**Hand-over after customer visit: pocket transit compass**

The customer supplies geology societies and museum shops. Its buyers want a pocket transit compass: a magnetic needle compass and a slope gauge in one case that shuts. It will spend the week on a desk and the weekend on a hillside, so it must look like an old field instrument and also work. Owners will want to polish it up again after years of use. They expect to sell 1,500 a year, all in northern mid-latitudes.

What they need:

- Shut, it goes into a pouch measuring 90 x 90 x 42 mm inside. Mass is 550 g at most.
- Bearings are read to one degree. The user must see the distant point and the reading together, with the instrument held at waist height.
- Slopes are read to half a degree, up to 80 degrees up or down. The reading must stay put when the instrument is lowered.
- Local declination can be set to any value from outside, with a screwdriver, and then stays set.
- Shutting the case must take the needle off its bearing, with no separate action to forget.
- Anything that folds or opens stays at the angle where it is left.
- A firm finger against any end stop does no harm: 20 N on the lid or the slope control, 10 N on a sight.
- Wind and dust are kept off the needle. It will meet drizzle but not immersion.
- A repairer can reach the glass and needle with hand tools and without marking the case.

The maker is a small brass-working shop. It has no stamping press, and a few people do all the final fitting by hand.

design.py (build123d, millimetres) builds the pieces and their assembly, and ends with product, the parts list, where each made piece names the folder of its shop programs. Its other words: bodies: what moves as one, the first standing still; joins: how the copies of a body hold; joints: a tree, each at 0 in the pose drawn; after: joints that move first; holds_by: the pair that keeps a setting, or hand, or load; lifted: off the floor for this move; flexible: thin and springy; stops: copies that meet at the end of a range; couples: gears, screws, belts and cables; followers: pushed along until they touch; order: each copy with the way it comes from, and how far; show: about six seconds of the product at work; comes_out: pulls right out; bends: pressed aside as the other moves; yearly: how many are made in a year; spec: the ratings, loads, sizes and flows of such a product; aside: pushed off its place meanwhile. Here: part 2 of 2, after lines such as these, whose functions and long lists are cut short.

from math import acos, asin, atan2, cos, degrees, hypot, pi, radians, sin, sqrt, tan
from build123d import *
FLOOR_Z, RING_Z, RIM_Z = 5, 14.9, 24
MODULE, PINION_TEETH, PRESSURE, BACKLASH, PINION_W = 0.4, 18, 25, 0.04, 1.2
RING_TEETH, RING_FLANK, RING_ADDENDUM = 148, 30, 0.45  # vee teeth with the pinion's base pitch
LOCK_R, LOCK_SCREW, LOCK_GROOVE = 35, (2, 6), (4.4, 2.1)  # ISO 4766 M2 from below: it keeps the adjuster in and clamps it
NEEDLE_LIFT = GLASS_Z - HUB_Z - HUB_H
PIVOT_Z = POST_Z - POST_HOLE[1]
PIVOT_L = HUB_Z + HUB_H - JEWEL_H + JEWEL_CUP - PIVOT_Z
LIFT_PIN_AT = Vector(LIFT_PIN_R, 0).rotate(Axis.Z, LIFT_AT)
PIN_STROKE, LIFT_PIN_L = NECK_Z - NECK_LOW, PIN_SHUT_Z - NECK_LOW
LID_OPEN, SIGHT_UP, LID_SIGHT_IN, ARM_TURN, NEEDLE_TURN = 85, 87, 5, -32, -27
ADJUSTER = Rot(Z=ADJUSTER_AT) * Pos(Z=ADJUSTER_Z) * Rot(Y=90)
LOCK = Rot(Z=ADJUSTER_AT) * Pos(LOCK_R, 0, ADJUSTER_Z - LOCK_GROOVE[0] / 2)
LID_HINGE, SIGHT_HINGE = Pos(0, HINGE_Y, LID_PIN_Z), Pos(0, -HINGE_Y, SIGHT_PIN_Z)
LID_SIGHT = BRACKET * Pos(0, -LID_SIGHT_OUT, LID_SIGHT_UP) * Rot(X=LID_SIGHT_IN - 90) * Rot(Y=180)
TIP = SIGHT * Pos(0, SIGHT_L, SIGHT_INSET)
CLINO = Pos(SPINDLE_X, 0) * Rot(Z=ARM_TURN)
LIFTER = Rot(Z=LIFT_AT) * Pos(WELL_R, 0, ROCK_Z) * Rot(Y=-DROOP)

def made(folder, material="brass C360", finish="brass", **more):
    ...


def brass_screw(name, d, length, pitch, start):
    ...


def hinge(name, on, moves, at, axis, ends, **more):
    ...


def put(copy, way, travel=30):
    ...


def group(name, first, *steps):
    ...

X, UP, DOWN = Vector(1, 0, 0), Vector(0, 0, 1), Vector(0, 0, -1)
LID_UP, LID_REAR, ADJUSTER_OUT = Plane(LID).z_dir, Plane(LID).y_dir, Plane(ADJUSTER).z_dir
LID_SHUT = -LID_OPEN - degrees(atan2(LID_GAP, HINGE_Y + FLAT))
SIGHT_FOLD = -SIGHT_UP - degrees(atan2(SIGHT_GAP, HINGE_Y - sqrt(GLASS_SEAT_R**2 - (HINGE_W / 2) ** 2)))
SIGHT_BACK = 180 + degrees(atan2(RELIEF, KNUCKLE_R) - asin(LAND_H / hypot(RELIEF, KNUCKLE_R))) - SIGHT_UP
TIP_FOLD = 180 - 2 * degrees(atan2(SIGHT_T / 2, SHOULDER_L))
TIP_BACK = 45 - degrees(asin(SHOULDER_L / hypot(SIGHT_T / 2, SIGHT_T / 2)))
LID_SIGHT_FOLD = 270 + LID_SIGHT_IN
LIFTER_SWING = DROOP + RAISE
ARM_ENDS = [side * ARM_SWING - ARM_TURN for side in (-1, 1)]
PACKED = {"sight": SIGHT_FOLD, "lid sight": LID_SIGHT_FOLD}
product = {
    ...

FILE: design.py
    "yearly": 1500,
    "pieces": {
        "Body": made("body", "brass CC754S"),
        "Lid": made("lid", "brass CC754S"),
        "Dial": made("dial", "brass C260"),
        "Degree ring": made("degree_ring", "brass C260"),
        "Index ring": made("index_ring", "brass C260"),
        "Adjuster": made("adjuster"),
        "Bezel": made("bezel"),
        "Mirror ring": made("mirror_ring"),
        "Post": made("post"),
        "Stop pin": made("stop_pin"),
        "Pivot": made("pivot", "stainless steel 420", "stainless steel"),

        "Needle": made("needle", "spring steel", "nickel"),
        "Hub": made("hub", "brass C260", set=True),
        "Lifter": made("lifter", "phosphor bronze", "bronze", flexible=True),
        "Lifting pin": made("lifting_pin"),
        "Spindle": made("spindle", "brass C260", set=True),
        "Lever": made("lever", "brass C260"),
        "Arm": made("arm", "brass C260"),
        "Level carrier": made("level_carrier", "brass C260"),
        "Level tube": made("level_tube", "brass C260"),
        "Level cup": made("level_cup"),
        "Case leaf": made("case_leaf"),
        "Rear leaf": made("rear_leaf"),
        "Lid leaf": made("lid_leaf"),
        "Hinge pin": made("hinge_pin", "brass C260", set=True),
        "Long sight": made("long_sight"),
        "Sight tip": made("sight_tip", "brass C260"),
        "Tip pin": made("tip_pin", "brass C260", set=True),
        "Sight bracket": made("sight_bracket"),
        "Lid sight": made("lid_sight", "brass C260"),
        "Lid sight pin": made("lid_sight_pin", "brass C260", set=True),
        "Glass": {"bought": "glass disc 67.5 x 1.5", "material": "glass", "finish": "clear"},
        "Glass cushion": {"bought": "ORING 65x1.5", "material": "silicone", "finish": "#6b2f28 plastic"},  # 50 Shore A; the case is not watertight
        "Mirror": {"bought": "glass mirror 64.5 x 1.5 with sighting line and clear spot", "material": "glass", "finish": "chrome"},  # silvered behind
        "Jewel": {"bought": "agate vee jewel 3 x 1.5, cup radius 0.15", "material": "glass", "finish": "clear"},
        "Tube vial": {"bought": "tubular spirit vial 5 x 15, white backed", "material": "glass", "finish": "#d5d9d2 paint"},
        "Round vial": {"bought": "bull's-eye spirit vial 8 x 5.5, white backed", "material": "glass", "finish": "#d5d9d2 paint"},
        "Wave washer": {"bought": "curved spring washer 5.3 x 15 x 0.25, free height 1, 8 N", "material": "phosphor bronze", "finish": "bronze", "flexible": True},
        "Friction washer": {"bought": "red fibre washer 5.3 x 10 x 0.5", "material": "phenolic laminate", "finish": "#6b2f28 plastic"},
        "Arm washer": {"bought": "ISO7089 M2.5", "material": "brass", "finish": "brass"},
        "Arm screw": brass_screw("brass slotted cheese head screw ISO 1207 M2.5 x 5", 2.5, 5, 0.45, 0),
        "Case screw": brass_screw("brass slotted countersunk screw ISO 2009 M2 x 6", 2, 6, 0.4, -1.2),
        "Bracket screw": brass_screw("brass slotted cheese head screw ISO 1207 M1.6 x 5", 1.6, 5, 0.35, 0),
        "Adjuster screw": brass_screw("brass slotted set screw ISO 4766 M2 x 6", *LOCK_SCREW, 0.4, 0),
        "Lid screw": brass_screw("brass slotted countersunk screw ISO 2009 M2 x 5", 2, 5, 0.4, -1.2),
    },
    "bodies": {
        "case": ["Body-1"],
        "lid": ["Lid-1", "Mirror-1", "Mirror ring-1", "Lid leaf-1", "Sight bracket-1", "Lid sight pin-1", "Lid screw-1", "Lid screw-2", "Bracket screw-1", "Bracket screw-2"],
        "lid sight": ["Lid sight-1"],
        "sight": ["Long sight-1", "Tip pin-1"],
        "tip": ["Sight tip-1"],
        "needle": ["Needle-1", "Hub-1", "Jewel-1"],
        "lifter": ["Lifter-1"],
        "pin": ["Lifting pin-1"],
        "clinometer": ["Spindle-1", "Lever-1", "Wave washer-1", "Arm-1", "Level carrier-1", "Arm washer-1", "Arm screw-1", "Level tube-1", "Tube vial-1", "Level cup-1", "Round vial-1"],
        "ring": ["Degree ring-1"],
        "adjuster": ["Adjuster-1"],
        "lock": ["Adjuster screw-1"],
    },
    "joins": [
        ["Dial-1", "Body-1", "glue"], ["Bezel-1", "Body-1", "snap"],
        ["Stop pin-1", "Body-1", "press"], ["Stop pin-2", "Body-1", "press"],
        ["Post-1", "Body-1", "press"], ["Pivot-1", "Post-1", "glue"],
        ["Hub-1", "Needle-1", "stake"], ["Jewel-1", "Hub-1", "glue"], ["Spindle-1", "Lever-1", "stake"],
        ["Level tube-1", "Level carrier-1", "solder"], ["Level cup-1", "Level carrier-1", "solder"],  # soft solder
        ["Tube vial-1", "Level tube-1", "glue"], ["Round vial-1", "Level cup-1", "glue"],  # plaster
        ["Arm screw-1", "Spindle-1", "glue"],  # weak thread locker
        ["Mirror-1", "Lid-1", "glue"], ["Mirror ring-1", "Lid-1", "press"],
        ["Hinge pin-1", "Case leaf-1", "stake"], ["Hinge pin-2", "Rear leaf-1", "stake"],
        ["Tip pin-1", "Long sight-1", "stake"], ["Lid sight pin-1", "Sight bracket-1", "stake"],
    ],

    "joints": [
        # the sights don't lock the lid: they are folded only before it is shut
        hinge("lid", "case", "lid", LID_HINGE, -X, [LID_SHUT, 180 - LID_OPEN], after=PACKED, holds_by=["Hinge pin-2", "Lid leaf-1"]),
        hinge("lid sight", "lid", "lid sight", LID_SIGHT, -X, [0, LID_SIGHT_FOLD], holds_by=["Lid sight pin-1", "Lid sight-1"]),
        hinge("sight", "case", "sight", SIGHT_HINGE, X, [SIGHT_FOLD, SIGHT_BACK], holds_by=["Hinge pin-1", "Long sight-1"]),
        hinge("tip", "sight", "tip", TIP, -X, [TIP_BACK, TIP_FOLD], holds_by=["Tip pin-1", "Sight tip-1"]),
        hinge("clinometer", "case", "clinometer", CLINO, UP, ARM_ENDS, holds_by=["Friction washer-1", "Arm-1"]),
        {"name": "lock", "type": "screw", "on": "case", "moves": "lock", "at": LOCK.position, "axis": UP, "pitch": 0.4, "range": [-360 * LOCK_SCREW[1] / 0.4, 0], "comes_out": True, "lifted": True},
        {"name": "adjuster", "type": "hinge", "on": "case", "moves": "adjuster", "at": ADJUSTER.position, "axis": ADJUSTER_OUT,
         "after": {"lock": -180}, "holds_by": ["Adjuster screw-1", "Adjuster-1"]},
        {"name": "declination", "type": "hinge", "on": "case", "moves": "ring", "at": UP * RING_Z, "axis": UP},
        {"name": "pin", "type": "slide", "on": "case", "moves": "pin", "at": LIFT_PIN_AT + UP * RIM_Z, "axis": UP, "range": [-PIN_STROKE, 0]},
        hinge("lifter", "case", "lifter", LIFTER, Plane(LIFTER).y_dir, [0, LIFTER_SWING]),
        {"name": "needle", "type": "turn-slide", "on": "case", "moves": "needle", "at": [0, 0, PIVOT_Z + PIVOT_L], "axis": UP, "range": [0, NEEDLE_LIFT]},
    ],
    "bends": [["Lifter-1", "Lifting pin-1"]],
    "couples": [{"follows": "pin", "drive": "lifter", "ratio": -PIN_STROKE / LIFTER_SWING, "between": ["Lifting pin-1", "Lifter-1"]},
                {"follows": "declination", "drive": "adjuster", "ratio": -PINION_TEETH / RING_TEETH, "between": ["Degree ring-1", "Adjuster-1"]}],
    "followers": [
        {"joint": "lifter", "between": ["Lifting pin-1", "Lid-1"], "toward": -1},  # its weight holds the pin up to the lid
        {"joint": "needle.slide", "between": ["Hub-1", "Lifter-1"], "toward": -1},
    ],
    "stops": [
        {"joint": "lid", "at": LID_SHUT, "between": ["Lid-1", "Body-1"]},
        {"joint": "lid", "at": 180 - LID_OPEN, "between": ["Lid leaf-1", "Rear leaf-1"]},
        {"joint": "sight", "at": SIGHT_FOLD, "between": ["Long sight-1", "Body-1"]},
        {"joint": "sight", "at": SIGHT_BACK, "between": ["Long sight-1", "Case leaf-1"]},
        *[{"joint": "tip", "at": end, "between": ["Sight tip-1", "Long sight-1"]} for end in (TIP_BACK, TIP_FOLD)],
        {"joint": "lid sight", "at": 0, "between": ["Lid sight-1", "Lid-1"]},
        {"joint": "lid sight", "at": LID_SIGHT_FOLD, "between": ["Lid sight-1", "Sight bracket-1"]},
        *[{"joint": "clinometer", "at": end, "between": ["Lever-1", pin]} for end, pin in zip(ARM_ENDS, ("Stop pin-1", "Stop pin-2"))],
        {"joint": "lock", "at": 0, "between": ["Adjuster screw-1", "Adjuster-1"]},
        {"joint": "lifter", "at": 0, "between": ["Lifter-1", "Post-1"]},
        {"joint": "needle.slide", "at": NEEDLE_LIFT, "between": ["Hub-1", "Glass-1"]},
    ],
    "order": [
        {"put": ["Body-1"]},
        put("Post-1", DOWN, 12),
        put(["Stop pin-1", "Stop pin-2"], DOWN, 12),
        group("spindle", "Spindle-1", put("Lever-1", DOWN, 5), put("Wave washer-1", UP, 8)),
        put("@spindle", DOWN, 12),
        put("Dial-1", UP), put("Friction washer-1", UP), put("Arm-1", UP),
        group("levels", "Level carrier-1", put("Level tube-1", UP, 10), put("Level cup-1", UP, 10),
              put("Tube vial-1", Plane(CLINO).y_dir, 20), put("Round vial-1", UP, 10)),
        put("@levels", UP), put("Arm washer-1", UP), put("Arm screw-1", UP),
        put("Lifting pin-1", UP, 15),
        {"put": ["Lifter-1"], "path": [LIFT_PIN_AT.normalized() * -6, UP * 25], "aside": {"Lifting pin-1": [0, 0, 0.15]}},
        put("Pivot-1", UP),
        {"put": ["Adjuster-1"], "path": [ADJUSTER_OUT * -7, UP * 20]}, put("Adjuster screw-1", DOWN, 10),
        put("Degree ring-1", UP, 15), put("Index ring-1", UP, 15),
        group("needle", "Hub-1", put("Needle-1", DOWN, 5), put("Jewel-1", UP, 5)),
        put("@needle", UP, 15), put("Glass cushion-1", UP, 10), put("Glass-1", UP, 10), put("Bezel-1", UP, 10),
        group("long sight", "Long sight-1", put("Sight tip-1", Plane(TIP).y_dir, 10), put("Tip pin-1", X, 12),
              put("Case leaf-1", DOWN, 10), put("Hinge pin-1", X, 22)),
        put("@long sight", [0, -1, 0], 10), put(["Case screw-1", "Case screw-2"], [0, -1, 0], 10),
        group("lid hinge", "Rear leaf-1", put("Lid leaf-1", Vector(0, 1, 1), 10), put("Hinge pin-2", X, 22)),
        group("peep", "Sight bracket-1", put("Lid sight-1", -LID_REAR, 10), put("Lid sight pin-1", X, 22)),
        group("lid", "Lid-1", put("Mirror-1", -LID_UP, 12), put("Mirror ring-1", -LID_UP, 12),
              put("@peep", -LID_REAR, 20), put(["Bracket screw-1", "Bracket screw-2"], LID_UP, 10),
              put("@lid hinge", LID_REAR, 10), put(["Lid screw-1", "Lid screw-2"], LID_REAR, 10)),
        put("@lid", [0, 1, 0], 20), put(["Case screw-3", "Case screw-4"], [0, 1, 0], 10),
    ],
    "spec": {"grams": 470,  # loads: a firm finger on each moving part, against its stops
             "loads": [{"joint": "lid", "newtons": 20}, {"joint": "clinometer", "newtons": 20},
                       *[{"joint": name, "newtons": 10} for name in ("sight", "tip", "lid sight")]]},
    "show": [
        {"move": {"needle.turn": 75, "clinometer": 70, "lock": -180}, "seconds": 1.2},
        {"move": {"needle.turn": 0, "clinometer": 0, "lid": 50, "tip": 90, "adjuster": 180}, "seconds": 1.2},
        {"move": {"tip": 0, "lock": 0, **PACKED}, "seconds": 1.2},
        {"move": {"lid": LID_SHUT}, "seconds": 1.3},
        {"move": {"lid": 0}, "seconds": 0.9},
        {"move": {"sight": 0, "lid sight": 0}, "seconds": 0.9},
    ],
}
